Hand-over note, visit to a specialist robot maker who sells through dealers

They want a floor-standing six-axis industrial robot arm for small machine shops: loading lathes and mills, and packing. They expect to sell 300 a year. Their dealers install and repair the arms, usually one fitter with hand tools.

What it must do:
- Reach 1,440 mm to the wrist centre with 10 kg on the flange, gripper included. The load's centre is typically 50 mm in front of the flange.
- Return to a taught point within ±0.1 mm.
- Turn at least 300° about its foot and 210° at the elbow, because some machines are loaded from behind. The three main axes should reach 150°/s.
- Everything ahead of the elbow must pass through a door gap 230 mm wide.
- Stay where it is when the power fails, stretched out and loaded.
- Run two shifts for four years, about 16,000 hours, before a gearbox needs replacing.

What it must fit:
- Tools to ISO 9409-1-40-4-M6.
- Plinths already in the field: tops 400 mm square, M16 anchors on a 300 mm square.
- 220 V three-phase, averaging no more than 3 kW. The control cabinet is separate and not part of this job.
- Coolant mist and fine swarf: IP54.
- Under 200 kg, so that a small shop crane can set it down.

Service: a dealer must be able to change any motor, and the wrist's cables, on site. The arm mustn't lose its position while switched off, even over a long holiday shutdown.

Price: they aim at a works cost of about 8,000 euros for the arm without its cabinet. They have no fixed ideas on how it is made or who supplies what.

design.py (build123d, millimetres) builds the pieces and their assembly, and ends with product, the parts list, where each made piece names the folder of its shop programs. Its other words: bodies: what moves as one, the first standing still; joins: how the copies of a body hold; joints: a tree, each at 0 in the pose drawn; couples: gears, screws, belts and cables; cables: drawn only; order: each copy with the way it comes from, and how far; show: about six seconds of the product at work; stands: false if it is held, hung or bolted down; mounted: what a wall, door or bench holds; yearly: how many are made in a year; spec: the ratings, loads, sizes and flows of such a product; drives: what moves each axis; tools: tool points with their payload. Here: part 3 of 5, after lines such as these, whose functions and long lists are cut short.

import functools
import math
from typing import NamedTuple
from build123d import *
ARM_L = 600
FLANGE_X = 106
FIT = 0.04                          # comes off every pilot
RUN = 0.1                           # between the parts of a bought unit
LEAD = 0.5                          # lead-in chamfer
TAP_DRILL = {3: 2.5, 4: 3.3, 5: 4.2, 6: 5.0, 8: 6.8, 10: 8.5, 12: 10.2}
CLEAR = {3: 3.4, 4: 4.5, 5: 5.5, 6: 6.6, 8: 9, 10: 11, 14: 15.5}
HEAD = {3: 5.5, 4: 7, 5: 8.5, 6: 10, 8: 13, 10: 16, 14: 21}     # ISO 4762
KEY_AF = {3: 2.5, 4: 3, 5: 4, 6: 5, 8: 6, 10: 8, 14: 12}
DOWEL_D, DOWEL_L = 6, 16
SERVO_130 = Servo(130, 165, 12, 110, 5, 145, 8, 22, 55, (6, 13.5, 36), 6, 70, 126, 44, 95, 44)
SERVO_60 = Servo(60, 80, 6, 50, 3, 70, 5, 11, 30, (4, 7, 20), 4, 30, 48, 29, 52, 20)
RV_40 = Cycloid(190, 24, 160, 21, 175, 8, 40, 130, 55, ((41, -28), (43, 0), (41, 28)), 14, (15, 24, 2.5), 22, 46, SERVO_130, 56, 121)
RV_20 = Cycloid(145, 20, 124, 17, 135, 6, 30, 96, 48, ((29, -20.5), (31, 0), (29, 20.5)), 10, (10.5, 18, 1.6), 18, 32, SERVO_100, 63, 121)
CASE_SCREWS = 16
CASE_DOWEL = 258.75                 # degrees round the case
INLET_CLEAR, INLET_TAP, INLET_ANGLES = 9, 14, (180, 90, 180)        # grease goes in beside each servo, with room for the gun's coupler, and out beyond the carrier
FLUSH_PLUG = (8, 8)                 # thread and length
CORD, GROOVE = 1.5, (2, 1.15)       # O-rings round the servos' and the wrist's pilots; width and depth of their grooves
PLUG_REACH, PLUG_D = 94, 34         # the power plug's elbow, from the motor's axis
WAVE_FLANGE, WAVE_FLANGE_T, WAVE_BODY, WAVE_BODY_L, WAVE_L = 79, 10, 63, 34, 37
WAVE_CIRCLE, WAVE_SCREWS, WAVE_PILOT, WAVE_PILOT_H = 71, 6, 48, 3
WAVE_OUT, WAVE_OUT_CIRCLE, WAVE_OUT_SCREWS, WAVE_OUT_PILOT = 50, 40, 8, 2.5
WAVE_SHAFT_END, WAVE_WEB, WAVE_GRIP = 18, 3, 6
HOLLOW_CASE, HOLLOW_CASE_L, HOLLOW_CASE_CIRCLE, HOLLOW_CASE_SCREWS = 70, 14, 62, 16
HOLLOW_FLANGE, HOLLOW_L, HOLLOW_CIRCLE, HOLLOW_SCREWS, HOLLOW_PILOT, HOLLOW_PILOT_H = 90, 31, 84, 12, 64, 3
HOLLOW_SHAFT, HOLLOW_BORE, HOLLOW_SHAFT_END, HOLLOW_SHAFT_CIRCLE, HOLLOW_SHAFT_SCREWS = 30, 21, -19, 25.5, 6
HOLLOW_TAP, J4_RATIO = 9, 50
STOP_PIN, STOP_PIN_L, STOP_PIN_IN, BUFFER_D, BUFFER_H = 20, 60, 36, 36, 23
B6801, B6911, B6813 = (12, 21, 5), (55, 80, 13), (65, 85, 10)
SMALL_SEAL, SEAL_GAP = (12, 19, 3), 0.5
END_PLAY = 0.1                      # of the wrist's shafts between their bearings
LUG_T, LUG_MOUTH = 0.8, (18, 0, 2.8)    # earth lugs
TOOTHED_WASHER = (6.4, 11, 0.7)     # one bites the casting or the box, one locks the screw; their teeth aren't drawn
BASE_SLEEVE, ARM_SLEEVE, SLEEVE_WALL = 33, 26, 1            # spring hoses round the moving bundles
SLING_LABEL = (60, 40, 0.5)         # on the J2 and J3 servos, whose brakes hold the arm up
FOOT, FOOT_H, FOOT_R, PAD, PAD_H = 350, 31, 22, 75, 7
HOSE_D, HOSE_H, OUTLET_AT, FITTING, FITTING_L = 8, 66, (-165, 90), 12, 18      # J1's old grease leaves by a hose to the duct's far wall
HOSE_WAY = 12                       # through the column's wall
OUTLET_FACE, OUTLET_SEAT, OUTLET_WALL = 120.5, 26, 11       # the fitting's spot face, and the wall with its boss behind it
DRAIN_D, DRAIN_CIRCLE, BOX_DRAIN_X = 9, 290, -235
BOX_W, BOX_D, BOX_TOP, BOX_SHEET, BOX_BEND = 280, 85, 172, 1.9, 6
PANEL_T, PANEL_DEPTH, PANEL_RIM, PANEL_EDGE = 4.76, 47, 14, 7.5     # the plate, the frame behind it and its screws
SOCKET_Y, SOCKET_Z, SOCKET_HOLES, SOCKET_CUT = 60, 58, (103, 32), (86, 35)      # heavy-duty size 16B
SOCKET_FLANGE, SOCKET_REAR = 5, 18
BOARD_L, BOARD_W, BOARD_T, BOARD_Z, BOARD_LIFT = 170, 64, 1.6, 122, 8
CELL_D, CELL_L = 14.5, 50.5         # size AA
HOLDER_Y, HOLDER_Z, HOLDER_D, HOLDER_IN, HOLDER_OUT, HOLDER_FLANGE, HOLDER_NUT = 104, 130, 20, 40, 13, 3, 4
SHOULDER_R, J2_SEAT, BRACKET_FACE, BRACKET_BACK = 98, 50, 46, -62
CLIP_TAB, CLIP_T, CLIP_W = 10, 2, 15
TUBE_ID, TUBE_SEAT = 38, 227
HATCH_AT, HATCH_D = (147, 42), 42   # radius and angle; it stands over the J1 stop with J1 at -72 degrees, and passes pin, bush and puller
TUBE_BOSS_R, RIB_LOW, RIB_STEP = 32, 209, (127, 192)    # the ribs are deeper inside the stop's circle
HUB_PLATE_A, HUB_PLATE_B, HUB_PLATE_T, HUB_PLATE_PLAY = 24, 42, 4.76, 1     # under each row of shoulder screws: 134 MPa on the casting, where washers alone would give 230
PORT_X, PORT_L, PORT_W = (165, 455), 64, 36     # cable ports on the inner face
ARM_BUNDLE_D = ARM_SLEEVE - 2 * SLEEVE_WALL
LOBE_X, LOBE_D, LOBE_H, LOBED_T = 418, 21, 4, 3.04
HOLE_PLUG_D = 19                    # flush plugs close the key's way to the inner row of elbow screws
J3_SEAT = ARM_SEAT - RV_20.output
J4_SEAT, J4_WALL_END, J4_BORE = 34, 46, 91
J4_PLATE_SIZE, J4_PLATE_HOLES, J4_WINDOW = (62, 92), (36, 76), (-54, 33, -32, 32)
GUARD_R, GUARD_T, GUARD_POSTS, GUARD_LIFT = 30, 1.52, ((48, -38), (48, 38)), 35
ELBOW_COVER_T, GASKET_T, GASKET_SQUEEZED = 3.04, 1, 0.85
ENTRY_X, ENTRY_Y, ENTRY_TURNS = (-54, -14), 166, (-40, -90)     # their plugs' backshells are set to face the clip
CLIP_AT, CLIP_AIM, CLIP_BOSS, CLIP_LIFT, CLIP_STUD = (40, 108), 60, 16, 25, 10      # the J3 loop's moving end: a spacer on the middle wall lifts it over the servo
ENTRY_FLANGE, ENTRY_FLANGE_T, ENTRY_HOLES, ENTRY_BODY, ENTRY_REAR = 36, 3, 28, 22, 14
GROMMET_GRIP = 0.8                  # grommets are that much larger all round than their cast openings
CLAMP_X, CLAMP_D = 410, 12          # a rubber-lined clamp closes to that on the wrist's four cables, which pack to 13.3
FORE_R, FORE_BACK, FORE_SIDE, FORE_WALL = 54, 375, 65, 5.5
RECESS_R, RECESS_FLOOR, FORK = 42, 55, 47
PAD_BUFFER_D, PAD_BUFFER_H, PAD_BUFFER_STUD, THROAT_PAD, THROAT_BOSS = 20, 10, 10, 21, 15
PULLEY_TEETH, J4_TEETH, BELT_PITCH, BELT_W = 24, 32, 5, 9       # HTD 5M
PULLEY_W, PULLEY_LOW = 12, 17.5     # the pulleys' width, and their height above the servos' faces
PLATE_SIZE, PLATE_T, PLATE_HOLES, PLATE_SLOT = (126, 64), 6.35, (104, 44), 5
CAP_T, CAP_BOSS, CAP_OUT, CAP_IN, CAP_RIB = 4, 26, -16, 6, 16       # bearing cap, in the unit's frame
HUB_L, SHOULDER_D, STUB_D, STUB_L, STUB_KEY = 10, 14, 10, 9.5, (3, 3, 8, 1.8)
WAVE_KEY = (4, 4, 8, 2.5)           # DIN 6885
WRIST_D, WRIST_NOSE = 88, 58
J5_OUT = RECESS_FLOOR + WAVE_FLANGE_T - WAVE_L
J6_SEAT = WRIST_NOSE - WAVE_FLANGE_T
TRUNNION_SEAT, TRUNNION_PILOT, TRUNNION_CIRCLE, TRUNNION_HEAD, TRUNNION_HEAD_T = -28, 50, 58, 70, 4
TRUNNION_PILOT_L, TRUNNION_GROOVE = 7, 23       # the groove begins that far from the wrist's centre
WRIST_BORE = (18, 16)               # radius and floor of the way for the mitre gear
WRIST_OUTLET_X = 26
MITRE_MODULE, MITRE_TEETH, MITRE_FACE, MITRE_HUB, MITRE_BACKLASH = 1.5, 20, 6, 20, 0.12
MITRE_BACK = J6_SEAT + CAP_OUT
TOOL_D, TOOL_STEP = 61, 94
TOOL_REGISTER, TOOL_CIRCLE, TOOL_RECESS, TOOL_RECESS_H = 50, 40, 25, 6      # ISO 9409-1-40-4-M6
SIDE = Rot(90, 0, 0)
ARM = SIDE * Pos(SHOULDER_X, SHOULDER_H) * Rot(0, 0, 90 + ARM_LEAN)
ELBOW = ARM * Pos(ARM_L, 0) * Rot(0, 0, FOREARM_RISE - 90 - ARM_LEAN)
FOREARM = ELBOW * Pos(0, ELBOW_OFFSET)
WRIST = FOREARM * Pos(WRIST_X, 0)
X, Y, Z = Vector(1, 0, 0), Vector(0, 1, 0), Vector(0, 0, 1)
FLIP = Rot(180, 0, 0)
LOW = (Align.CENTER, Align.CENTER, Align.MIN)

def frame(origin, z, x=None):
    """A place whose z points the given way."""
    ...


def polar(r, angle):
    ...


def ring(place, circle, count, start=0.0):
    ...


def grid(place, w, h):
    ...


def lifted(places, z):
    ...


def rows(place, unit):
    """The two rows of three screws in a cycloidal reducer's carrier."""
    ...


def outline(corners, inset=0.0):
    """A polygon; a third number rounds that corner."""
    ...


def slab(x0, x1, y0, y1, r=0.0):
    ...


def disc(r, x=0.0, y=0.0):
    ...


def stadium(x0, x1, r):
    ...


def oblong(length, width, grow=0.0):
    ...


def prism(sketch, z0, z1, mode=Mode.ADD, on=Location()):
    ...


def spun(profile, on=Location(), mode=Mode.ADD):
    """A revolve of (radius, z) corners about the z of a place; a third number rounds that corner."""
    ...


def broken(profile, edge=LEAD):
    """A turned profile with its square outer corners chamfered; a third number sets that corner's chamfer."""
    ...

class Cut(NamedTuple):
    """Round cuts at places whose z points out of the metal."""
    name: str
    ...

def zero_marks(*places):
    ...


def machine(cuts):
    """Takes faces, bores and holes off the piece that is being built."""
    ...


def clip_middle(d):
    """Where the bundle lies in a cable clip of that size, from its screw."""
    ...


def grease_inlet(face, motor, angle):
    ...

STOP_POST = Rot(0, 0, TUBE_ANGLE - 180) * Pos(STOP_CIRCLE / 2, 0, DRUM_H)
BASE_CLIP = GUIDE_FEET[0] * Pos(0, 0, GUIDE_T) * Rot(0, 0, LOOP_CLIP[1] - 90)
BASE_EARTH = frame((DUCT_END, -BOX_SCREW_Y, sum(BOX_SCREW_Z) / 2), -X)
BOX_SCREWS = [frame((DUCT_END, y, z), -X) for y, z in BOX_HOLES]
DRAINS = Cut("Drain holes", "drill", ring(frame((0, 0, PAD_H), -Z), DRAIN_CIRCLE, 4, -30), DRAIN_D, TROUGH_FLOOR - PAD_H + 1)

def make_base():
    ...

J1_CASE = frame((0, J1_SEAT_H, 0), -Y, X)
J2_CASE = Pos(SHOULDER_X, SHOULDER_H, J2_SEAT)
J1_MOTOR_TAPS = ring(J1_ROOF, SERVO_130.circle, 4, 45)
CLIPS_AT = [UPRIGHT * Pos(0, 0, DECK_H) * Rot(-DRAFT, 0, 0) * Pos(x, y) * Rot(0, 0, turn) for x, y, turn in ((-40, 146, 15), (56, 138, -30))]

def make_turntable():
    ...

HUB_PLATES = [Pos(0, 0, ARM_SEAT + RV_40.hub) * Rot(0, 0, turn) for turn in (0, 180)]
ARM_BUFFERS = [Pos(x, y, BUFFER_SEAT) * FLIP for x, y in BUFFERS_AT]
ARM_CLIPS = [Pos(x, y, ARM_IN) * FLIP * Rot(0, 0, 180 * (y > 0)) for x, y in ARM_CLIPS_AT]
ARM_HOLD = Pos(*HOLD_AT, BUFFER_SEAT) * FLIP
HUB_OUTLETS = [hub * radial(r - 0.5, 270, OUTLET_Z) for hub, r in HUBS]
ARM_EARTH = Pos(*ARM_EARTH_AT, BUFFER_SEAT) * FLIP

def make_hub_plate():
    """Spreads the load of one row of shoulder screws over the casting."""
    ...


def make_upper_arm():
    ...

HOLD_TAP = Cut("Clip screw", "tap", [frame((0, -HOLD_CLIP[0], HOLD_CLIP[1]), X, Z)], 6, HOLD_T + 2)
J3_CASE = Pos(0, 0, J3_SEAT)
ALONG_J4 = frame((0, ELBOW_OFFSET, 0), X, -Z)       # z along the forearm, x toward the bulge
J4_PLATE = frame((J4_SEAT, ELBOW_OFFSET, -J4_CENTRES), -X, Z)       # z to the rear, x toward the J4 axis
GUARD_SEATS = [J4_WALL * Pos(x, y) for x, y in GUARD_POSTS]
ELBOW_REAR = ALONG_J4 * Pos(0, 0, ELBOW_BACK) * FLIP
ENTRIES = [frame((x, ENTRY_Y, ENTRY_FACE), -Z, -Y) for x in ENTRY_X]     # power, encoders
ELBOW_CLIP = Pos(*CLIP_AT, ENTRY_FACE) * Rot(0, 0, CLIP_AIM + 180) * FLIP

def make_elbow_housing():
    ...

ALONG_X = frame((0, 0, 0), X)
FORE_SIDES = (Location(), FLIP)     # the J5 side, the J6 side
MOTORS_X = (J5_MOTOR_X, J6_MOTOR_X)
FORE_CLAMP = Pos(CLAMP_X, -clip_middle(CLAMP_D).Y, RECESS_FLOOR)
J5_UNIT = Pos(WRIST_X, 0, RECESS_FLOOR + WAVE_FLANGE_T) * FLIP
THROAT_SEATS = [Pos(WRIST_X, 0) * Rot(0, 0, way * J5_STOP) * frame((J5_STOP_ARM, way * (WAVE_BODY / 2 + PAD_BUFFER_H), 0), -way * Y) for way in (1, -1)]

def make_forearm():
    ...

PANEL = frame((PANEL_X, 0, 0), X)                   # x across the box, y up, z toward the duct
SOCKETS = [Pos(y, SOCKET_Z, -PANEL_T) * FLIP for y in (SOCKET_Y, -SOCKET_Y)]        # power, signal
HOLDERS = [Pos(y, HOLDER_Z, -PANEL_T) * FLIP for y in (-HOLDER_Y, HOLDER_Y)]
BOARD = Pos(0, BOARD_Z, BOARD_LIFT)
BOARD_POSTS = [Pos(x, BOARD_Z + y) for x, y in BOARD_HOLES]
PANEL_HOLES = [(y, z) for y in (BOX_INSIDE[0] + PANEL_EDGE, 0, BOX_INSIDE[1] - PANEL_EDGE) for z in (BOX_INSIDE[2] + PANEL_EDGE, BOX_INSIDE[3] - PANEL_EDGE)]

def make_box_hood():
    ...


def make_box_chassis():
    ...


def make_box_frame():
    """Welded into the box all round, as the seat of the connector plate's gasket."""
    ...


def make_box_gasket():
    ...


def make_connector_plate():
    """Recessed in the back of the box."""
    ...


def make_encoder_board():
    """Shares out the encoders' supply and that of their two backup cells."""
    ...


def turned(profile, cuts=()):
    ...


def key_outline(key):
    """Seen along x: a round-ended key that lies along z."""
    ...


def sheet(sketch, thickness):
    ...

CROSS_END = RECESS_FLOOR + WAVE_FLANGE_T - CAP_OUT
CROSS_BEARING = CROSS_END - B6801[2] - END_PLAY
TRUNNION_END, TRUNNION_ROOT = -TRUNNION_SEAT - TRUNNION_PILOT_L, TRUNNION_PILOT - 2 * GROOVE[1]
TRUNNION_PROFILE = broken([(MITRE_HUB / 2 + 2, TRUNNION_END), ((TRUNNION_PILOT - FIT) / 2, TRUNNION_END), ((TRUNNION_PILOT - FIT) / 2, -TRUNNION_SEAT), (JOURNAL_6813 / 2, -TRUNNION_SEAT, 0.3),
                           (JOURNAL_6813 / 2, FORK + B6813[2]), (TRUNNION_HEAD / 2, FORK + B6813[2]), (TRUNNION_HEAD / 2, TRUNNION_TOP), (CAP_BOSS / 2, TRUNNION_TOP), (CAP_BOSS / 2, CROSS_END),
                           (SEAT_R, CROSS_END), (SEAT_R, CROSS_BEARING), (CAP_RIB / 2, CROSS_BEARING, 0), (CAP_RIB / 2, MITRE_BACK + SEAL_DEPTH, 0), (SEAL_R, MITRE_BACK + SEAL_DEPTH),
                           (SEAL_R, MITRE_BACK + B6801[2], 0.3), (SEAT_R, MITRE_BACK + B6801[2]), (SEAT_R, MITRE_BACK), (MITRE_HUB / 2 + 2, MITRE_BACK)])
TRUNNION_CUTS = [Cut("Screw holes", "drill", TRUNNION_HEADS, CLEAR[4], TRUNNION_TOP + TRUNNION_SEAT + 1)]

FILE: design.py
def make_trunnion():
    """The wrist's journal in the far cheek; the J6 cross shaft runs through it."""
    with BuildPart() as p:
        spun(TRUNNION_PROFILE)
        spun([(TRUNNION_ROOT / 2, 0), (TRUNNION_PILOT, 0), (TRUNNION_PILOT, GROOVE[0]), (TRUNNION_ROOT / 2, GROOVE[0])], Pos(0, 0, TRUNNION_GROOVE), Mode.SUBTRACT)
        machine(TRUNNION_CUTS)
    return p.part


CAP_SEAT = J6_SEAT - CAP_T
WRIST_FRONT = broken([(WRIST_D / 2, 0), (WRIST_D / 2, WRIST_NOSE, 1), (WAVE_FLANGE / 2, WRIST_NOSE), (WAVE_FLANGE / 2, CAP_SEAT), (WRIST_BORE[0] + GROOVE[0], CAP_SEAT, 0.2),
                      (WRIST_BORE[0] + GROOVE[0], CAP_SEAT - GROOVE[1]), (WRIST_BORE[0], CAP_SEAT - GROOVE[1], 0.2), WRIST_BORE, (0, WRIST_BORE[1]), (0, 0)])
WRIST_POLE = frame((-WRIST_D / 2, 0, 0), -X)
WRIST_VENT = frame((WRIST_OUTLET_X, -WRIST_D / 2, 0), -Y)
WRIST_PORT = [      # grease goes in behind the mitre gears
    Cut("Grease way", "drill", [WRIST_POLE], TAP_DRILL[FLUSH_PLUG[0]], (WRIST_D - TRUNNION_PILOT) / 2 + 2),
    Cut("Grease plug", "tap", [WRIST_POLE], FLUSH_PLUG[0], FLUSH_PLUG[1] + 3),
]
WRIST_OUTLET = [    # the old grease leaves before them, underneath
    Cut("Grease outlet", "drill", [WRIST_VENT], TAP_DRILL[FLUSH_PLUG[0]], WRIST_D / 2 - WRIST_BORE[0] + 2),
    Cut("Outlet plug", "tap", [WRIST_VENT], FLUSH_PLUG[0], FLUSH_PLUG[1] + 3),
]

WRIST_CUTS = [
    zero_marks(frame((WRIST_NOSE, 0, 2.5 - WRIST_D / 2), X)),
    Cut("J6 unit screws", "tap", ring(ALONG_X * Pos(0, 0, J6_SEAT - CAP_T), WAVE_CIRCLE, WAVE_SCREWS), 4, 8),
    Cut("J5 unit room", "sink", [Pos(0, 0, J5_OUT + WAVE_OUT_PILOT)], WAVE_BODY + 2, 0, stock=WRIST_D / 2 - J5_OUT - WAVE_OUT_PILOT),
    Cut("J5 output pilot", "bore", [Pos(0, 0, J5_OUT + WAVE_OUT_PILOT)], WAVE_OUT, WAVE_OUT_PILOT, lead=LEAD),
    Cut("J5 output screws", "drill", ring(Pos(0, 0, J5_OUT), WAVE_OUT_CIRCLE, WAVE_OUT_SCREWS, 22.5), CLEAR[4], WAVE_GRIP + 1),
    Cut("Trunnion seat", "sink", [Pos(0, 0, TRUNNION_SEAT) * FLIP], B6813[0] + 2, 0, stock=WRIST_D / 2 + TRUNNION_SEAT),
    Cut("Gear room", "bore", [Pos(0, 0, TRUNNION_SEAT) * FLIP], TRUNNION_PILOT, J5_OUT - WAVE_GRIP - TRUNNION_SEAT, lead=0.8),
    Cut("Trunnion screws", "tap", ring(Pos(0, 0, TRUNNION_SEAT) * FLIP, TRUNNION_CIRCLE, 4, 45), 4, 9),
]


def make_wrist_body():
    with BuildPart() as p:
        Sphere(WRIST_D / 2, rotation=(0, 90, 0))
        split(bisect_by=Plane.YZ, keep=Keep.BOTTOM)
        spun(WRIST_FRONT, ALONG_X)
        machine([*WRIST_PORT, *WRIST_OUTLET, *WRIST_CUTS])
    return p.part


J6_OUT = J6_SEAT + WAVE_L
TOOL_PROFILE = broken([(0, J6_OUT), (WAVE_OUT / 2, J6_OUT), (WAVE_OUT / 2, J6_OUT - WAVE_OUT_PILOT), (TOOL_D / 2, J6_OUT - WAVE_OUT_PILOT), (TOOL_D / 2, TOOL_STEP), ((TOOL_REGISTER - FIT / 2) / 2, TOOL_STEP),
                       ((TOOL_REGISTER - FIT / 2) / 2, FLANGE_X, 0.3), (TOOL_RECESS / 2, FLANGE_X), (TOOL_RECESS / 2, FLANGE_X - TOOL_RECESS_H), (0, FLANGE_X - TOOL_RECESS_H)])
OUTPUT_HEADS = ring(Pos(0, 0, WAVE_L + WAVE_GRIP), WAVE_OUT_CIRCLE, WAVE_OUT_SCREWS, 22.5)
TOOL_HEADS = [Pos(0, 0, J6_SEAT) * place for place in OUTPUT_HEADS]
TOOL_CUTS = [
    Cut("Counterbores", "sink", TOOL_HEADS, 7.5, 0, stock=FLANGE_X - J6_OUT - WAVE_GRIP),
    Cut("Screw holes", "drill", TOOL_HEADS, CLEAR[4], WAVE_GRIP + 1),
    Cut("Tool screws", "tap", ring(Pos(0, 0, FLANGE_X), TOOL_CIRCLE, 4, 45), 6, 10),
    Cut("Tool pin", "ream", ring(Pos(0, 0, FLANGE_X), TOOL_CIRCLE, 1), DOWEL_D, 8),
    zero_marks(Pos(0, -(TOOL_D + TOOL_REGISTER) / 4, TOOL_STEP)),
]


def make_tool_flange():
    """Its face is ISO 9409-1-40-4-M6."""
    return turned(TOOL_PROFILE, TOOL_CUTS)


# ================================================================ bought parts
def hexagon(across):
    with BuildSketch() as s:
        RegularPolygon(across / 2, 6, major_radius=False)
    return s.sketch


def shank(d, length, top=0.0):
    tip = min(0.12 * d, 0.6)
    return [(0, -length), (d / 2 - tip, -length), (d / 2, tip - length), (d / 2, top)]


@functools.cache
def make_cap_screw(d, length):
    with BuildPart() as p:
        spun([*shank(d, length), (HEAD[d] / 2, 0), (HEAD[d] / 2, 0.9 * d), (0.45 * HEAD[d], d), (0, d)])
        prism(hexagon(KEY_AF[d]), 0.45 * d, d, Mode.SUBTRACT)
    return p.part


def make_button_screw(d, length):
    with BuildPart() as p:
        spun([*shank(d, length), (0.95 * d, 0), (0.95 * d, 0.08 * d), (0.86 * d, 0.22 * d), (0.39 * d, 0.55 * d), (0, 0.55 * d)])
        prism(hexagon(0.625 * d), 0.2 * d, d, Mode.SUBTRACT)
    return p.part


def make_countersunk_screw(d, length):
    with BuildPart() as p:
        spun([*shank(d, length, -0.62 * d), (1.12 * d, 0), (0, 0)])
        prism(hexagon(0.6 * d), -0.4 * d, 0, Mode.SUBTRACT)
    return p.part


def make_set_screw(d, length):
    with BuildPart() as p:
        spun([*shank(d, length), (0, 0)])
        prism(hexagon(d / 2), -0.4 * length, 0, Mode.SUBTRACT)
    return p.part


def make_dowel():
    return turned(broken([(0, 0), (DOWEL_D / 2, 0), (DOWEL_D / 2, DOWEL_L), (0, DOWEL_L)], 0.6))


def make_washer(bore, d, t):
    return turned([(bore / 2, 0), (d / 2, 0), (d / 2, t), (bore / 2, t)])


def make_cup_washer():
    return turned([(2.65, 0), (LOBE_D / 2, 0), (LOBE_D / 2, LOBE_H, 1), (5.6, LOBE_H), (2.65, LOBE_H - 2.95)])


def make_key(key):
    return sheet(key_outline(key), key[1])


def make_o_ring(bore, cord):
    with BuildPart() as p:
        Torus((bore + cord) / 2, cord / 2)
    return p.part


def make_bearing(size, outer, balls=0):
    """Where a ring floats, the balls that keep it with the other are drawn as a ridge of that height."""
    bore, d, w = size
    race = (bore + 0.32 * (d - bore)) / 2 + 0.25 * outer
    seat, ridge = d / 2 if outer else bore / 2, [(race, w / 2 - balls), (race + balls, w / 2, 0), (race, w / 2 + balls)]
    return turned(broken([(seat, 0, 0.3), (race, 0, 0), *ridge * bool(balls), (race, w, 0), (seat, w, 0.3)]))


def make_lip_seal(size):
    """Open toward -z, where the grease is, or at J1 the dirt."""
    r0, r1, w = size[0] / 2, size[1] / 2, size[2]
    case, back, lip = 0.19 * w, r0 + w / 8, r0 + w / 3
    return turned([(r1 - case, 0), (r1, 0), (r1, w), (back, w), (back, 0.62 * w), (r0 - 0.15, w / 4), (back, w / 16), (lip, case), (lip, w - case), (r1 - case, w - case)])


def push_in(d, length, bore, floor=0.0, grip=0.3):
    """A soft bush with a flange, tight in a hole of that size; with a floor it is a plug."""
    r = d / 2
    inside = [(0, 2), (0, 2 - floor), (bore / 2, 2 - floor)] if floor else [(bore / 2, 2)]
    return turned([(bore / 2, -length), (r - 0.5, -length), (r + grip, 1 - length), (r + grip, 0), (r + 3, 0), (r + 3, 2, 1), *inside])


def make_drain_plug():
    """Its labyrinth and filter aren't drawn."""
    return push_in(DRAIN_D, 4, 5, floor=1.5)


def make_hatch_plug():
    return push_in(HATCH_D, 9, HATCH_D - 6, floor=3, grip=0.7)


def make_hose_grommet():
    return push_in(HOSE_WAY, 10, HOSE_D)


def make_stop_pin():
    """ISO 8733; its outer end is tapped M12 for the puller."""
    top = STOP_PIN_L - STOP_PIN_IN
    return turned([(0, -STOP_PIN_IN), (STOP_PIN / 2 - 0.6, -STOP_PIN_IN), (STOP_PIN / 2, 2.5 - STOP_PIN_IN), (STOP_PIN / 2, top - 1), (STOP_PIN / 2 - 1, top), (5.1, top), (5.1, top - 18), (0, top - 18)])


def make_buffer(d):
    """Stretched over the stop's pin."""
    return turned(broken([(STOP_PIN / 2 - 0.3, 0), (d / 2, 0), (d / 2, BUFFER_H), (STOP_PIN / 2 - 0.3, BUFFER_H)]))


def make_wrist_buffer():
    return turned([*shank(6, PAD_BUFFER_STUD), (PAD_BUFFER_D / 2, 0), (PAD_BUFFER_D / 2, PAD_BUFFER_H), (0, PAD_BUFFER_H)])


def make_fitting(capped):
    """Push-in, for the grease hose; the capped one takes the hose in its stud."""
    stud = OUTLET_WALL + 2 if capped else 8
    with BuildPart() as p:
        spun([*shank(FITTING, stud), (7, 0), (7, FITTING_L), (0, FITTING_L)])
        prism(hexagon(17), 0, 6)
        prism(disc(HOSE_D / 2), -stud, FITTING_L - 3 * capped, Mode.SUBTRACT)
    return p.part


CELL_FLOOR = 4 - HOLDER_IN


def make_cell():
    return turned([(0, 0), (CELL_D / 2, 0), (CELL_D / 2, CELL_L - 1.5), (2.5, CELL_L - 1.5), (2.5, CELL_L), (0, CELL_L)])


def make_cell_holder():
    """Its flange lies on the plate, with a gasket of its own; the contact springs aren't drawn."""
    r, bore = HOLDER_D / 2, CELL_D / 2 + 0.2
    return turned([(0, -HOLDER_IN), (r, -HOLDER_IN), (r, 0), (r + 3, 0), (r + 3, HOLDER_FLANGE), (r, HOLDER_FLANGE), (r, HOLDER_OUT), (bore, HOLDER_OUT), (bore, CELL_FLOOR), (0, CELL_FLOOR)])


def make_holder_cap():
    r, top = HOLDER_D / 2, CELL_FLOOR + CELL_L
    return turned([(r, HOLDER_FLANGE), (r + 2.5, HOLDER_FLANGE), (r + 2.5, top + 3, 1), (0, top + 3), (0, top), (r, top)])


def make_holder_nut():
    with BuildPart() as p:
        prism(hexagon(HOLDER_D + 4), 0, HOLDER_NUT)
        prism(disc(HOLDER_D / 2), 0, HOLDER_NUT, Mode.SUBTRACT)
    return p.part


def make_earth_lug():
    """A ring lug for M6; its barrel lies along x."""
    with BuildPart() as p:
        prism(disc(6), 0, LUG_T)
        prism(slab(0, 10, -2.5, 2.5), 0, LUG_T)
        prism(disc(2.5, 0, LUG_MOUTH[2]), 9, LUG_MOUTH[0], on=ALONG_X)
        Cylinder(3.2, 4, mode=Mode.SUBTRACT)
    return p.part


def make_sling_label():
    """Stuck to the back of a servo; its words aren't drawn."""
    length, width, t = SLING_LABEL
    return sheet(slab(-length / 2, length / 2, -width / 2, width / 2, 3), t)


def make_hole_plug():
    r = HOLE_PLUG_D / 2
    ribs = [corner for z in (-5.5, -3) for corner in ((r - 0.2, z), (r + 0.3, z + 1.4), (r - 0.2, z + 1.4))]
    return turned([(r - 1.6, -6), (r - 0.6, -6), *ribs, (r, 0), (0, 0), (0, -1.5), (r - 1.6, -1.5)])


def make_spacer(d, length, stud):
    with BuildPart() as p:
        prism(hexagon(1.6 * d + 0.4), 0, length)
        spun([*shank(d, stud), (0, 0)])
        prism(disc(d / 2), length - min(2.4 * d, length - 1.5), length, Mode.SUBTRACT)
    return p.part


def make_harness_clip(d, screw=6):
    """DIN 3016 form 1: the loop lies along x, beside the screw."""
    r, middle = d / 2, tuple(clip_middle(d))[1:]
    with BuildPart() as p:
        prism(disc(r + CLIP_T / 2, *middle), -CLIP_W / 2, CLIP_W / 2, on=ALONG_X)
        prism(slab(middle[0], 8, -CLIP_W / 2, CLIP_W / 2), 0, CLIP_T, on=Rot(0, 0, 90))
        prism(disc(r, *middle), -CLIP_W, CLIP_W, Mode.SUBTRACT, ALONG_X)
        Cylinder(CLEAR[screw] / 2, 10, mode=Mode.SUBTRACT)
    return p.part


def make_port_grommet():
    """Split along its length; its way grips the bundle."""
    with BuildPart() as p:
        prism(oblong(PORT_L, PORT_W, GROMMET_GRIP), -9, -0.3)
        prism(oblong(PORT_L, PORT_W, 3), -0.3, 2)
        prism(disc(ARM_BUNDLE_D / 2), -9, 2, Mode.SUBTRACT)
    return p.part


def make_tube_grommet():
    """Lines the hole in the deck, which squeezes it shut round the J1 loop's moving end; sealing compound fills the sleeve's end."""
    return push_in(TUBE_ID, TUBE_SEAT - RIB_LOW + 1, BASE_SLEEVE)


def make_entry_socket():
    """Flanged, with a gasket of its own; with its three cables and their servo plugs it is one spare part, which draws out through its hole."""
    with BuildPart() as p:
        with BuildSketch():
            RectangleRounded(ENTRY_FLANGE, ENTRY_FLANGE, 3)
            with GridLocations(ENTRY_HOLES, ENTRY_HOLES, 2, 2):
                Circle(CLEAR[3] / 2, mode=Mode.SUBTRACT)
        extrude(amount=ENTRY_FLANGE_T)
        prism(disc(ENTRY_BODY / 2), -ENTRY_REAR, 0)
        prism(disc(POWER_THREAD[0] / 2), ENTRY_FLANGE_T, ENTRY_PLUG + POWER_THREAD[2])
    return p.part


def make_socket():
    """Bulkhead housing of size 16B with its insert."""
    with BuildPart() as p:
        prism(slab(-56.5, 56.5, -21.5, 21.5, 4), 0, SOCKET_FLANGE)
        prism(slab(-46.5, 46.5, -21.5, 21.5, 4), SOCKET_FLANGE, 29)
        prism(slab(-42, 42, -17, 17, 2), -SOCKET_REAR, 0)
        prism(slab(-42, 42, -17, 17, 2), 18, 29, Mode.SUBTRACT)
        with Locations((0, 0, 18)), GridLocations(7, 7, 10, 4):
            Cylinder(1.25, 8, align=LOW)
        with GridLocations(*SOCKET_HOLES, 2, 2):
            Cylinder(CLEAR[4] / 2, 10, mode=Mode.SUBTRACT)
    return p.part


# ---------------------------------------------------------------- servos
def servo_section(servo, across, corner, flutes=False):
    """A square with its corners cut off, and grooves that let a key reach the flange's screws."""
    with BuildSketch() as s:
        Rectangle(across, across)
        chamfer(s.vertices(), corner)
        with PolarLocations(servo.circle / 2 + 5, 4, 45):
            SlotCenterToCenter(10, HEAD[servo.screw] + 2, mode=Mode.SUBTRACT)
        if flutes:
            with Locations(*(Rot(0, 0, 90 * k) * Pos(across / 2 + 1.5, way * 0.21 * across) for k in range(4) for way in (1, -1))):
                Circle(0.03 * across + 0.5, mode=Mode.SUBTRACT)
    return s.sketch


def plug_places(servo):
    """Where the power plug and the encoder plug sit; each one's z points away from the motor and its x along its cable."""
    power = frame((PLUG_REACH - 22, 0, 21 - servo.stator_l), X, Z if servo is SERVO_130 else -Z)
    encoder = frame((servo.cap / 2 + 4, 0, -servo.stator_l - servo.brake_l - servo.cap_l / 2), X, Y)
    return power, encoder


# The frame 60 servo's two low sockets, power and encoder: z points out of the mouth, x toward the latch
SMALL_SOCKETS = (frame((35.5, -1, -34), -Y, Z), frame((31, 1, -87), Y, Z))
SMALL_PLUGS, SMALL_PLUG_IN, SMALL_PLUG_OUT = ((10, 8), (10, 5)), 7, 8
POWER_THREAD, ENCODER_THREAD = (28, 1.5, 8), (16, 1, 6)
ENTRY_PLUG = ENTRY_FLANGE_T + 4     # the coupling nut clears the flange's screws


def make_small_plug(size, play=0.0):
    """The latch on its side keys it, and its barb catches in the socket."""
    a, b, end = size[0] / 2 + play, size[1] / 2 + play, -SMALL_PLUG_IN
    with BuildPart() as p:
        prism(slab(-a, a, -b, b, 1), end, SMALL_PLUG_OUT)
        prism(outline([(0, end), (a + 1, end), (a + 1.6, end + 2), (a + 1.6, end + 3 + play), (a + 1, end + 3 + play), (a + 1, 5), (0, 5)]), -1.5 - play, 1.5 + play, on=SIDE)
    return p.part


def small_socket(which):
    """Adds one to the piece that is being built."""
    w, h = SMALL_PLUGS[which]
    prism(slab(-w / 2 - 3, w / 2 + 3, -5.7, 5.7, 1), -SMALL_PLUG_IN - 4, 0, on=SMALL_SOCKETS[which])
    add(SMALL_SOCKETS[which] * make_small_plug((w, h), RUN), mode=Mode.SUBTRACT)


def make_servo_stator(servo):
    shaft, ring_r = servo.shaft / 2 + RUN, servo.pilot / 2
    with BuildPart() as p:
        with BuildSketch(Plane.XY.offset(-servo.flange)):
            Rectangle(servo.frame, servo.frame)
            Circle(servo.corner / 2, mode=Mode.INTERSECT)
            with PolarLocations(servo.circle / 2, 4, 45):
                Circle(CLEAR[servo.screw] / 2, mode=Mode.SUBTRACT)
        extrude(amount=servo.flange)
        prism(servo_section(servo, servo.frame, 0.2 * servo.frame, flutes=True), -servo.stator_l, -servo.flange)
        spun(broken([(0, 0), (ring_r - FIT / 2, 0, 0), (ring_r - FIT / 2, servo.pilot_h), (0, servo.pilot_h)]))
        if servo is SERVO_60:
            small_socket(0)
        else:
            socket = plug_places(servo)[0]
            prism(slab(-18, 18, -18, 18, 3), servo.frame / 2 - socket.position.X - 3, 0, on=socket)
            prism(disc(POWER_THREAD[0] / 2), 0, POWER_THREAD[2], on=socket)
        gap = servo.rotor / 2 + 0.6
        spun([(0, servo.pilot_h), (shaft, servo.pilot_h), (shaft, -servo.flange - 4), (gap, -servo.flange - 4), (gap, 5 - servo.stator_l), (shaft, 5 - servo.stator_l),
              (shaft, -servo.stator_l), (0, -servo.stator_l)], mode=Mode.SUBTRACT)
    return p.part


def make_servo_rotor(servo):
    """Shaft with its key and tapped end, magnet stack, brake disc and encoder disc."""
    r, tail = servo.shaft / 2 - 0.005, -servo.stator_l - servo.brake_l
    disc_z = -servo.stator_l - servo.brake_l / 3
    width, top, length = servo.key
    with BuildPart() as p:
        spun([(0, servo.shaft_l), (r - 0.5, servo.shaft_l), (r, servo.shaft_l - 0.5), (r, -servo.flange - 4.3), (servo.rotor / 2, -servo.flange - 4.3), (servo.rotor / 2, 5.3 - servo.stator_l),
              (r, 5.3 - servo.stator_l), (r, disc_z + 2), (0.3 * servo.frame, disc_z + 2), (0.3 * servo.frame, disc_z - 2), (r, disc_z - 2), (r, tail - 6), (0.3 * servo.cap, tail - 6),
              (0.3 * servo.cap, tail - 7), (0, tail - 7)])
        prism(key_outline((width, 0, length)), r - 2, top, on=frame((0, 0, servo.shaft_l - 2 - length / 2), X))
        prism(disc(servo.draw_screw / 2), servo.shaft_l - 2.7 * servo.draw_screw, servo.shaft_l, Mode.SUBTRACT)
    return p.part


def make_servo_brake(servo):
    tail, disc_z, r = -servo.stator_l - servo.brake_l, -servo.stator_l - servo.brake_l / 3, servo.shaft / 2 + RUN
    with BuildPart() as p:
        prism(servo_section(servo, servo.frame, 0.15 * servo.frame), tail, -servo.stator_l)
        spun([(0, -servo.stator_l), (r, -servo.stator_l), (r, disc_z + 2.2), (0.3 * servo.frame + 1, disc_z + 2.2), (0.3 * servo.frame + 1, disc_z - 2.2), (r, disc_z - 2.2), (r, tail), (0, tail)], mode=Mode.SUBTRACT)
    return p.part


def make_servo_encoder(servo):
    tail = -servo.stator_l - servo.brake_l
    with BuildPart() as p:
        prism(servo_section(servo, servo.cap, 0.15 * servo.cap, flutes=True), tail - servo.cap_l, tail)
        prism(disc(0.38 * servo.cap), tail - servo.cap_l + 4, tail, Mode.SUBTRACT)
        prism(disc(0.38 * servo.cap), tail - 10.6, tail - 9)
        if servo is SERVO_60:
            small_socket(1)
        else:
            socket = plug_places(servo)[1]
            prism(slab(-11, 11, -11, 11, 2), -6, 0, on=socket)
            prism(disc(ENCODER_THREAD[0] / 2), 0, ENCODER_THREAD[2], on=socket)
    return p.part


def plug_exit(thread):
    """Where the cable leaves an angled plug."""
    return Vector(thread[0], 0, 22 * thread[0] / POWER_THREAD[0])


def make_plug(thread):
    """A keyed, angled circular plug with its coupling nut."""
    d, _, depth = thread
    r, out = d * PLUG_D / POWER_THREAD[0] / 2, plug_exit(thread)
    with BuildPart() as p:
        spun([(d / 2, 0), (r, 0), (r, depth + 2), (r - 1.5, depth + 2), (r - 1.5, depth + 3.5), (r - 0.5, depth + 3.5), (r - 0.5, out.Z + r, 3), (0, out.Z + r), (0, depth + 0.5), (d / 2, depth + 0.5)])
        spun([(0, 0), (0.55 * r, 0), (0.55 * r, out.X - 3), (0.4 * r, out.X), (0, out.X)], frame((0, 0, out.Z), X))
    return p.part


# ---------------------------------------------------------------- cycloidal reducers
SPIGOT_RING_Z = -8


def spigot_ring(unit):
    return unit.spigot - 4, 2.5


def carrier_ring(unit):
    """Round the central bore, inside the screw holes."""
    return 2 * gear_shank(unit) + 8, 2


def race(unit, gap):
    """The line between case and carrier: it steps out round the two angular-contact bearings."""
    r, top = unit.carrier / 2 + gap, unit.output - 11
    return [(r, 2 - unit.spigot_l), (r, -6 - gap), (r + 5, -1 - gap), (r + 5, top - 13 + gap), (r, top - 8 + gap), (r, top)]


def dowel_slot(r):
    """The spigot centres a reducer, so its dowel only clocks it."""
    return stadium(r - 0.3, r + 0.3, (DOWEL_D + FIT) / 2)


def make_cycloid_case(unit):
    r, line = (unit.spigot - FIT) / 2, race(unit, RUN)
    groove = [(r, SPIGOT_RING_Z - 1.7), (r - 2, SPIGOT_RING_Z - 1.7), (r - 2, SPIGOT_RING_Z + 1.7), (r, SPIGOT_RING_Z + 1.7)]
    with BuildPart() as p:
        spun([(line[0][0], -unit.spigot_l), (r - 1, -unit.spigot_l), (r, 1 - unit.spigot_l), *groove, (r, 0), (unit.flange / 2, 0), (unit.flange / 2, unit.flange_t),
              (r, unit.flange_t), (r, line[-1][1] - 1), (r - 1, line[-1][1]), *line[:0:-1]])
        with Locations(*ring(Location(), unit.circle, CASE_SCREWS)):
            Cylinder(CLEAR[unit.screw] / 2, unit.flange_t, align=LOW, mode=Mode.SUBTRACT)
        prism(dowel_slot(unit.circle / 2), 0, unit.flange_t, Mode.SUBTRACT, Rot(0, 0, CASE_DOWEL))
    return p.part


def gear_shank(unit):
    return unit.motor.shaft / 2 + 6


def make_cycloid_carrier(unit):
    r, bore, seal = (unit.carrier - FIT) / 2, gear_shank(unit) + 0.5, sum(carrier_ring(unit)) / 2
    with BuildPart() as p:
        spun([(bore, 2 - unit.spigot_l), *race(unit, -FIT / 2), (r, unit.output - 1), (r - 1, unit.output), (seal + 1.35, unit.output), (seal + 1.35, unit.output - 1.5),
              (seal - 1.35, unit.output - 1.5), (seal - 1.35, unit.output), (bore, unit.output)])
        with Locations(*rows(Pos(0, 0, unit.output - 2 * unit.row_screw), unit)):
            Cylinder(unit.row_screw / 2, 2 * unit.row_screw, align=LOW, mode=Mode.SUBTRACT)
        prism(dowel_slot(unit.dowel_r), unit.output - 10, unit.output, Mode.SUBTRACT, Rot(0, 0, 90))
    return p.part


def draw_seat(unit):
    """Height of the seat of the screw that draws the input gear onto the motor's shaft."""
    return unit.motor.shaft_l - unit.motor_gap + 8


def make_cycloid_gear(unit):
    """The input gear, bored and keyed for the servo; its teeth aren't drawn."""
    motor, r = unit.motor, gear_shank(unit)
    start, end = 14 - unit.motor_gap, motor.shaft_l - unit.motor_gap
    with BuildPart() as p:
        spun([(motor.shaft / 2 + 0.5, start), (r, start), (r, unit.output - 8), (6, unit.output - 8), (6, draw_seat(unit)), (CLEAR[6] / 2, draw_seat(unit)), (CLEAR[6] / 2, end),
              (motor.shaft / 2, end), (motor.shaft / 2, start + 0.5)])
        prism(slab(0, motor.key[1] + 0.3, -motor.key[0] / 2 - 0.01, motor.key[0] / 2 + 0.01), start, end, Mode.SUBTRACT)
    return p.part


# ---------------------------------------------------------------- strain-wave units
CUP_R, INPUT_RING, OUTPUT_RING = 22.5, (53, 1.5), (26.5, 1.5)


def roller_race(gap):
    r = (WAVE_OUT - FIT) / 2 + gap
    return [(r, 25 - gap), (r, 26.5 - gap), (r + 2.5, 29), (r, 31.5 + gap), (r, WAVE_BODY_L)]


def make_wave_case():
    """Circular spline and the outer ring of the crossed roller bearing."""
    r, body, seal = (WAVE_FLANGE - FIT) / 2, (WAVE_BODY - FIT) / 2, sum(INPUT_RING) / 2
    groove = [(seal - 1, 0), (seal - 1, 1.15), (seal + 1, 1.15), (seal + 1, 0)]
    with BuildPart() as p:
        spun([(WAVE_PILOT / 2, 0), *groove, (r - 0.5, 0), (r, 0.5), (r, WAVE_FLANGE_T), (body, WAVE_FLANGE_T), (body, WAVE_BODY_L - 0.5), (body - 0.5, WAVE_BODY_L), *roller_race(RUN)[::-1],
              (CUP_R + RUN, 25 - RUN), (CUP_R + RUN, WAVE_PILOT_H), (WAVE_PILOT / 2, WAVE_PILOT_H)])
        with Locations(*ring(Location(), WAVE_CIRCLE, WAVE_SCREWS)):
            Cylinder(CLEAR[4] / 2, WAVE_FLANGE_T, align=LOW, mode=Mode.SUBTRACT)
    return p.part


def make_flexspline():
    """The flexible cup with the output flange."""
    r, seal = (WAVE_OUT - FIT) / 2, sum(OUTPUT_RING) / 2
    with BuildPart() as p:
        spun([(CUP_R - 0.8, 7), (CUP_R, 7), (CUP_R, 25), *roller_race(0), (r, WAVE_L - 0.5), (r - 0.5, WAVE_L), (seal + 1, WAVE_L), (seal + 1, WAVE_L - 1.15), (seal - 1, WAVE_L - 1.15),
              (seal - 1, WAVE_L), (5, WAVE_L), (5, 26), (CUP_R - 0.8, 26)])
        with Locations(*ring(Pos(0, 0, WAVE_L - 8), WAVE_OUT_CIRCLE, WAVE_OUT_SCREWS, 22.5)):
            Cylinder(2, 8, align=LOW, mode=Mode.SUBTRACT)
    return p.part


def make_wave_generator():
    r, start, top = SERVO_60.shaft / 2, CAP_IN + 1.7, WAVE_SHAFT_END + WAVE_WEB
    with BuildPart() as p:
        spun([(r + 0.3, start), (CUP_R - 0.8 - RUN, start), (CUP_R - 0.8 - RUN, 15), (10, 15), (10, top), (CLEAR[4] / 2, top), (CLEAR[4] / 2, WAVE_SHAFT_END), (r, WAVE_SHAFT_END), (r, start + 0.3)])
        prism(slab(0, SERVO_60.key[1] + 0.3, -WAVE_KEY[0] / 2 - 0.01, WAVE_KEY[0] / 2 + 0.01), start, WAVE_SHAFT_END, Mode.SUBTRACT)
    return p.part


def hollow_race(gap):
    """The line between the hollow unit's case and its output: it steps out round the crossed rollers."""
    r, z = (HOLLOW_CASE - FIT) / 2 + gap, HOLLOW_CASE_L
    return [(r, z), (r, z + 3.5 - gap), (r + 2.5, z + 6), (r, z + 8.5 + gap), (r, z + 12 + gap), (HOLLOW_SHAFT / 2 + RUN, z + 12 + gap)]


def wave_cam(gap):
    r = HOLLOW_SHAFT / 2 + gap
    return [(r, 8 - gap), (r + 9, 8 - gap), (r + 9, 16 + gap), (r, 16 + gap)]


HOLLOW_TAPS = ring(Location(), HOLLOW_CASE_CIRCLE, HOLLOW_CASE_SCREWS)
SHAFT_TAPS = ring(Pos(0, 0, HOLLOW_SHAFT_END), HOLLOW_SHAFT_CIRCLE, HOLLOW_SHAFT_SCREWS)


def make_hollow_case():
    """Circular spline and the inner ring of the crossed roller bearing."""
    r = (HOLLOW_CASE - FIT) / 2
    with BuildPart() as p:
        spun([(HOLLOW_SHAFT / 2 + RUN, 0), (r - 0.5, 0), (r, 0.5), *hollow_race(0)[1:], *wave_cam(RUN)[::-1]])
        with Locations(*HOLLOW_TAPS):
            Cylinder(1.5, HOLLOW_TAP, align=LOW, mode=Mode.SUBTRACT)
    return p.part


def make_hollow_output():
    """The flexspline's flange and the bearing's outer ring."""
    r, pilot, top = HOLLOW_FLANGE / 2, (HOLLOW_PILOT - FIT) / 2, HOLLOW_L + HOLLOW_PILOT_H
    with BuildPart() as p:
        spun([(r, HOLLOW_CASE_L), (r, HOLLOW_L), (pilot, HOLLOW_L), (pilot, top - 0.5), (pilot - 0.5, top), (HOLLOW_SHAFT / 2 + RUN, top), *hollow_race(RUN)[::-1]])
        with Locations(*ring(Location(), HOLLOW_CIRCLE, HOLLOW_SCREWS)):
            Cylinder(CLEAR[3] / 2, HOLLOW_L, align=LOW, mode=Mode.SUBTRACT)
    return p.part


def make_hollow_shaft():
    """The wave generator, which runs in the unit's own sealed bearings."""
    r, top = HOLLOW_SHAFT / 2, HOLLOW_L + HOLLOW_PILOT_H
    with BuildPart() as p:
        spun([(HOLLOW_BORE / 2, HOLLOW_SHAFT_END), (r, HOLLOW_SHAFT_END), *wave_cam(0), (r, top), (HOLLOW_BORE / 2, top)])
        with Locations(*SHAFT_TAPS):
            Cylinder(1.5, HOLLOW_TAP, align=LOW, mode=Mode.SUBTRACT)
    return p.part


# ---------------------------------------------------------------- belts, pulleys and mitre gears
# Only the servos' pulleys are flanged, so a belt slips over the driven one with its plate slid in
BELT_LOW = PULLEY_LOW + (PULLEY_W - BELT_W) / 2
DRIVEN_SEAT = WAVE_FLANGE_T - CAP_OUT - PULLEY_LOW      # a driven pulley reaches that far over its cap, so that the belt pulls in the outer bearing's plane
J4_PULLEY_SEAT = -HOLLOW_SHAFT_END - PULLEY_LOW
MOTOR_HUB = (22, 10)
SET_SCREW_Z, SET_SCREW_L = -5, 5
END_WASHER = (4.3, 14, 1.5)


def pulley_radius(teeth):
    return teeth * BELT_PITCH / (2 * math.pi) - 0.57


def pulley_outline(teeth):
    with BuildSketch() as s:
        Circle(pulley_radius(teeth))
        with PolarLocations(pulley_radius(teeth) - 0.6, teeth):
            Circle(1.6, mode=Mode.SUBTRACT)
    return s.sketch


def keyed_bore(bore, key):
    with BuildSketch() as s:
        add([disc(bore / 2), slab(0, bore / 2 + key[1] - key[3] + 0.2, -key[0] / 2 - 0.01, key[0] / 2 + 0.01)])
    return s.sketch


def make_motor_pulley():
    """Flanged; the hub points to -z."""
    hub, hub_l = MOTOR_HUB
    with BuildPart() as p:
        prism(pulley_outline(PULLEY_TEETH), 1, PULLEY_W - 1)
        for z in (0, PULLEY_W - 1):
            prism(disc(pulley_radius(PULLEY_TEETH) + 3), z, z + 1)
        prism(disc(hub / 2), -hub_l, 0)
        prism(keyed_bore(SERVO_60.shaft, WAVE_KEY), -hub_l, PULLEY_W, Mode.SUBTRACT)
        prism(disc(2), 0, hub, Mode.SUBTRACT, frame((0, 0, SET_SCREW_Z), Y))
    return p.part


def make_driven_pulley():
    with BuildPart() as p:
        prism(pulley_outline(PULLEY_TEETH), 0, PULLEY_W)
        prism(disc(CAP_BOSS / 2 + 0.5), 0, DRIVEN_SEAT + 0.5, Mode.SUBTRACT)
        prism(disc(SHOULDER_D / 2), DRIVEN_SEAT, PULLEY_W)
        prism(disc(MOTOR_HUB[0] / 2), PULLEY_W, DRIVEN_SEAT + HUB_L)
        prism(keyed_bore(STUB_D, STUB_KEY), 0, DRIVEN_SEAT + HUB_L, Mode.SUBTRACT)
    return p.part


def make_j4_pulley():
    with BuildPart() as p:
        prism(pulley_outline(J4_TEETH), 0, PULLEY_W)
        prism(disc((HOLLOW_SHAFT + FIT) / 2), 0, J4_PULLEY_SEAT, Mode.SUBTRACT)
        prism(disc(HOLLOW_BORE / 2), 0, PULLEY_W, Mode.SUBTRACT)
        with Locations(*ring(Location(), HOLLOW_SHAFT_CIRCLE, HOLLOW_SHAFT_SCREWS)):
            Cylinder(1.6, PULLEY_W, align=LOW, mode=Mode.SUBTRACT)
    return p.part


def make_belt(span, teeth=PULLEY_TEETH):
    """Round the servo's pulley at the origin and the driven one along x; its teeth are drawn along the two free runs."""
    small, big = pulley_radius(PULLEY_TEETH), pulley_radius(teeth)
    lean = math.degrees(math.asin((big - small) / span))
    with BuildPart() as p:
        with BuildSketch():
            for grow, mode in ((1.75, Mode.ADD), (0.01, Mode.SUBTRACT)):
                (x0, y0), (x1, y1) = polar(small + grow, 90 + lean), polar(big + grow, 90 + lean)
                with BuildLine():
                    ThreePointArc((x0, y0), (-small - grow, 0), (x0, -y0))
                    Line((x0, -y0), (span + x1, -y1))
                    ThreePointArc((span + x1, -y1), (span + big + grow, 0), (span + x1, y1))
                    Line((span + x1, y1), (x0, y0))
                make_face(mode=mode)
            for side in (1, -1):
                with Locations(Rot(0, 0, side * lean) * Pos(span / 2, side * (small - 0.4))), GridLocations(BELT_PITCH, 0, int((span - 28) / BELT_PITCH), 1):
                    Circle(1.5)
        extrude(amount=BELT_W)
    return p.part


def tooth_flank(module, teeth, backlash):
    """(radius, half angle) up one involute flank, 20 degrees."""
    pitch_r = module * teeth / 2
    base, root, tip = pitch_r * math.cos(math.radians(20)), pitch_r - 1.25 * module, pitch_r + module
    involute = lambda r: math.tan(a := math.acos(min(base / r, 1))) - a
    half = (math.pi * module / 2 - backlash) / (2 * pitch_r) + involute(pitch_r)
    return [(r, math.degrees(half - involute(r))) for r in (root + (tip - root) * k / 4 for k in range(5))]


def make_mitre_gear():
    """Straight teeth; the apex lies at the origin, the back at +z."""
    pitch_r, virtual = MITRE_MODULE * MITRE_TEETH / 2, MITRE_TEETH * math.sqrt(2)
    cone, lean = pitch_r * math.sqrt(2), math.sqrt(0.5)
    toe, grip = 1 - MITRE_FACE / cone, MITRE_BACK - HUB_L
    flank = [(r - cone, r * math.sin(math.radians(a))) for r, a in tooth_flank(MITRE_MODULE, virtual, MITRE_BACKLASH)]
    heel = [Vector(pitch_r + h * lean, way * w, pitch_r - h * lean) for way in (-1, 1) for h, w in ([(flank[0][0] - 0.4, flank[0][1]), *flank[1:]])[::-way]]
    root = (pitch_r + flank[0][0] * lean, pitch_r - flank[0][0] * lean)
    with BuildPart() as p:
        spun([(7.5, root[1] * toe), (root[0] * toe, root[1] * toe), root, (MITRE_HUB / 2, root[1] + root[0] - MITRE_HUB / 2), (MITRE_HUB / 2, MITRE_BACK - 1), (SHOULDER_D / 2, MITRE_BACK - 1),
              (SHOULDER_D / 2, MITRE_BACK), (STUB_D / 2, MITRE_BACK), (STUB_D / 2, grip), (7.5, grip)])
        tooth = loft([Face(Wire.make_polygon([v * f for v in heel])) for f in (0.995, toe + 0.005)], ruled=True, mode=Mode.PRIVATE)
        with PolarLocations(0, MITRE_TEETH):
            add(tooth)
        prism(keyed_bore(STUB_D, STUB_KEY), grip, MITRE_BACK, Mode.SUBTRACT)
    return p.part


# ================================================================ where everything stands
def on(place, places):
    return [place * p for p in places]


def each(places, *moves):
    """Every one of the moves, from every one of the places."""
    return [place * move for place in places for move in moves]


def under(z):
    """Facing back along the axis, at that height."""
    return Pos(0, 0, z) * FLIP


# Cycloidal joints: J1, J2, J3
CYCLOIDS = (RV_40, RV_40, RV_20)
CASES = [SIDE * J1_CASE, SIDE * J2_CASE, ELBOW * J3_CASE]
CARRIERS = [CASES[0], ARM * Pos(0, 0, J2_SEAT), ARM * Pos(ARM_L, 0, J3_SEAT)]

INPUTS = [case * Rot(0, 0, turn) for case, turn in zip(CASES, (-90, 180, 0))]
BIG_SERVOS = [place * Pos(0, 0, -unit.motor_gap) for place, unit in zip(INPUTS, CYCLOIDS)]
POWER_PLUGS, ENCODER_PLUGS = zip(*(on(place, plug_places(unit.motor)) for place, unit in zip(BIG_SERVOS, CYCLOIDS)))
CASE_HEADS = [ring(case * Pos(0, 0, unit.flange_t), unit.circle, CASE_SCREWS) for case, unit in zip(CASES, CYCLOIDS)]
HUB_SEATS = [rows(carrier * Pos(0, 0, unit.output + unit.hub + plate), unit) for carrier, unit, plate in zip(CARRIERS, CYCLOIDS, (0, HUB_PLATE_T, 0))]
SERVO_HEADS = [place for servo, unit in zip(BIG_SERVOS, CYCLOIDS) for place in ring(servo * under(-unit.motor.flange), unit.motor.circle, 4, 45)]
GREASE_PLUGS = [grease_inlet(case * under(-unit.motor_gap), unit.motor, angle) for case, unit, angle in zip(CASES, CYCLOIDS, INLET_ANGLES)]
SERVO_RINGS = lifted(BIG_SERVOS, GROOVE[1] - CORD / 2)
SLING_LABELS = [servo * under(-unit.motor.stator_l - unit.motor.brake_l - unit.motor.cap_l) for servo, unit in zip(BIG_SERVOS[1:], CYCLOIDS[1:])]
CASE_DOWELS = [case * Pos(*polar(unit.circle / 2, CASE_DOWEL), -DOWEL_L / 2) for case, unit in zip(CASES, CYCLOIDS)]
CARRIER_DOWELS = [carrier * Pos(0, unit.dowel_r, unit.output - DOWEL_L / 2) for carrier, unit in zip(CARRIERS, CYCLOIDS)]

# Strain-wave joints: J4, J5, J6
ROLL = ELBOW * ALONG_J4
NOSE = WRIST * ALONG_X
WRIST_STOPS = [FOREARM * seat for seat in THROAT_SEATS]
CROSS = WRIST * FLIP * Rot(0, 0, 180 / MITRE_TEETH)
HOLLOW = ROLL * Pos(0, 0, J4_SEAT)
J4_PULLEY = HOLLOW * under(-PULLEY_LOW)
GUARD_SPACERS = on(ELBOW, GUARD_SEATS)
UNITS = [FOREARM * J5_UNIT, NOSE * Pos(0, 0, J6_SEAT)]
CHEEKS = on(FOREARM, FORE_SIDES)
PLATES = [ELBOW * J4_PLATE, *(cheek * Pos(x, 0, RECESS_FLOOR) for cheek, x in zip(CHEEKS, MOTORS_X))]
SMALL_SERVOS = each(PLATES, Rot(0, 0, 180))
MOTOR_PULLEYS, BELTS = lifted(SMALL_SERVOS, PULLEY_LOW), lifted(PLATES, BELT_LOW)
DRIVEN_PULLEYS = [UNITS[0] * under(CAP_OUT + DRIVEN_SEAT), CROSS * Pos(0, 0, CROSS_END - DRIVEN_SEAT)]
MITRE_GEARS = [CROSS, NOSE]
SHAFT_ENDS = [*lifted(DRIVEN_PULLEYS, DRIVEN_SEAT + HUB_L), *each(MITRE_GEARS, under(MITRE_BACK - HUB_L))]
SMALL_BEARINGS = [*each(UNITS, Pos(0, 0, CAP_OUT + END_PLAY), Pos(0, 0, CAP_IN - B6801[2])), *each([CROSS], Pos(0, 0, MITRE_BACK), Pos(0, 0, CROSS_BEARING))]
SMALL_SEALS = lifted([*each(UNITS, under(CAP_IN)), CROSS * Pos(0, 0, MITRE_BACK)], B6801[2] + SEAL_GAP)
UNIT_HEADS = [place for unit, seat in zip(UNITS, (under(-CAP_T), Pos(0, 0, WAVE_FLANGE_T))) for place in ring(unit * seat, WAVE_CIRCLE, WAVE_SCREWS)]
SMALL_SERVO_HEADS = each(SMALL_SERVOS, *ring(under(-SERVO_60.flange), SERVO_60.circle, 4, 45))
PLATE_HEADS = [place for plate, holes in zip(lifted(PLATES, PLATE_T), (J4_PLATE_HOLES, PLATE_HOLES, PLATE_HOLES)) for place in grid(plate, *holes)]
COVERS = lifted(CHEEKS, FORE_SIDE + GASKET_SQUEEZED)
REAR = ELBOW * ELBOW_REAR

# Stops, plugs, cable clips and earth lugs
STOPS = [STOP_POST, *on(ARM, ARM_BUFFERS)]
FLUSH_PLUGS = lifted([*on(ARM, HUB_OUTLETS), WRIST * WRIST_POLE, WRIST * WRIST_VENT, *on(SIDE, J1_MOTOR_TAPS)], -0.5)
DRAIN_PLUGS = [*DRAINS.at, Pos(BOX_DRAIN_X, 0) * under(PAD_H)]
CLAMP_SPACER = GUARD_SPACERS[0] * Pos(0, 0, GUARD_LIFT + GUARD_T)
CLAMP_TURN = math.degrees(math.atan2(*GUARD_POSTS[0][::-1]) - math.asin(clip_middle(CLAMP_D).Y / math.hypot(*GUARD_POSTS[0]))) + 180       # aims the cables at the J4 axis
TWIST_CLAMPS = [CLAMP_SPACER * Pos(0, 0, GUARD_LIFT) * Rot(0, 0, CLAMP_TURN), FOREARM * FORE_CLAMP]
ENTRY_PLUGS = [ELBOW * entry * Pos(0, 0, ENTRY_PLUG) * Rot(0, 0, turn) for entry, turn in zip(ENTRIES, ENTRY_TURNS)]
HOLD = ARM * ARM_HOLD
BIG_CLIPS = [SIDE * CLIPS_AT[0], BASE_CLIP]
SMALL_CLIPS = [SIDE * CLIPS_AT[1], *on(ARM, ARM_CLIPS), HOLD * HOLD_TAP.at[0], ELBOW * ELBOW_CLIP * Pos(0, 0, CLIP_LIFT)]
EARTH_SEATS = [BASE_EARTH * Pos(0, 0, BOX_SHEET), ARM * ARM_EARTH]
EARTH_LUGS = lifted(EARTH_SEATS, TOOTHED_WASHER[2])

if __name__ == "__main__":
    screw = make_cap_screw
    wave_case, flexspline, wave_generator = make_wave_case(), make_flexspline(), make_wave_generator()

    def at(places, piece):
        return [place * piece for place in places]

    assembly = Compound(children=[
        make_base(),  # Base-1
        SIDE * make_turntable(),  # Turntable-1
        ARM * make_upper_arm(),  # Upper arm-1
        ELBOW * make_elbow_housing(),  # Elbow housing-1
        FOREARM * make_forearm(),  # Forearm-1
        WRIST * make_wrist_body(),  # Wrist body-1
        NOSE * make_tool_flange(),  # Tool flange-1

        make_box_hood(),  # Box hood-1
        make_box_chassis(),  # Box chassis-1
        PANEL * Pos(0, 0, GASKET_SQUEEZED) * make_box_frame(),  # Box frame-1
        PANEL * make_box_gasket(),  # Box gasket-1
        PANEL * make_connector_plate(),  # Connector plate-1
        PANEL * BOARD * make_encoder_board(),  # Encoder board-1
        *at(on(PANEL, SOCKETS), make_socket()),  # Cable socket
        *at(each(on(PANEL, SOCKETS), *grid(Pos(0, 0, SOCKET_FLANGE), *SOCKET_HOLES)), screw(4, 10)),  # Socket screw
        *at(on(PANEL, HOLDERS), make_cell_holder()),  # Cell holder
        *at(lifted(on(PANEL, HOLDERS), -PANEL_T - HOLDER_NUT), make_holder_nut()),  # Cell holder nut
        *at(lifted(on(PANEL, HOLDERS), CELL_FLOOR), make_cell()),  # Backup cell
        *at(on(PANEL, HOLDERS), make_holder_cap()),  # Cell holder cap
        *at(lifted(BOX_SCREWS, BOX_SHEET), screw(5, 12)),  # Box screw
        *at([PANEL * Pos(y, z) * under(-PANEL_T) for y, z in PANEL_HOLES], screw(5, 12)),  # Connector plate screw
        *at(on(PANEL, BOARD_POSTS), make_spacer(3, BOARD_LIFT, 5)),  # Board spacer
        *at(lifted(on(PANEL, BOARD_POSTS), BOARD_LIFT + BOARD_T), screw(3, 6)),  # Board screw

        *at(CASES[:2], make_cycloid_case(RV_40)),  # Reducer 40E case
        *at(CARRIERS[:2], make_cycloid_carrier(RV_40)),  # Reducer 40E carrier
        *at(INPUTS[:2], make_cycloid_gear(RV_40)),  # Reducer 40E input gear
        *at(lifted(CASES[:2], SPIGOT_RING_Z), make_o_ring(*spigot_ring(RV_40))),  # Spigot O-ring 40E
        *at(lifted(CARRIERS[:2], RV_40.output - 0.5), make_o_ring(*carrier_ring(RV_40))),  # Carrier O-ring 40E
        *at(CASE_HEADS[0] + CASE_HEADS[1], screw(RV_40.screw, RV_40.screw_l)),  # Case screw 40E
        *at(HUB_SEATS[0] + HUB_SEATS[1], make_washer(*RV_40.washer)),  # Hub washer 40E
        *at(on(ARM, HUB_PLATES), make_hub_plate()),  # Hub plate
        *at(lifted(HUB_SEATS[0] + HUB_SEATS[1], RV_40.washer[2]), screw(RV_40.row_screw, 50)),  # Hub screw 40E
        *at(BIG_SERVOS[:2], make_servo_stator(SERVO_130)),  # Servo 130 stator
        *at(BIG_SERVOS[:2], make_servo_rotor(SERVO_130)),  # Servo 130 rotor
        *at(BIG_SERVOS[:2], make_servo_brake(SERVO_130)),  # Servo 130 brake
        *at(BIG_SERVOS[:2], make_servo_encoder(SERVO_130)),  # Servo 130 encoder
        *at(SERVO_RINGS[:2], make_o_ring(SERVO_130.pilot, CORD)),  # Servo O-ring 130

        CASES[2] * make_cycloid_case(RV_20),  # Reducer 20E case-1
        CARRIERS[2] * make_cycloid_carrier(RV_20),  # Reducer 20E carrier-1
        INPUTS[2] * make_cycloid_gear(RV_20),  # Reducer 20E input gear-1
        CASES[2] * Pos(0, 0, SPIGOT_RING_Z) * make_o_ring(*spigot_ring(RV_20)),  # Spigot O-ring 20E-1
        CARRIERS[2] * Pos(0, 0, RV_20.output - 0.5) * make_o_ring(*carrier_ring(RV_20)),  # Carrier O-ring 20E-1
        *at(CASE_HEADS[2], screw(RV_20.screw, RV_20.screw_l)),  # Case screw 20E
        *at(HUB_SEATS[2], make_washer(*RV_20.washer)),  # Hub washer 20E
        *at(lifted(HUB_SEATS[2], RV_20.washer[2]), screw(RV_20.row_screw, 35)),  # Hub screw 20E
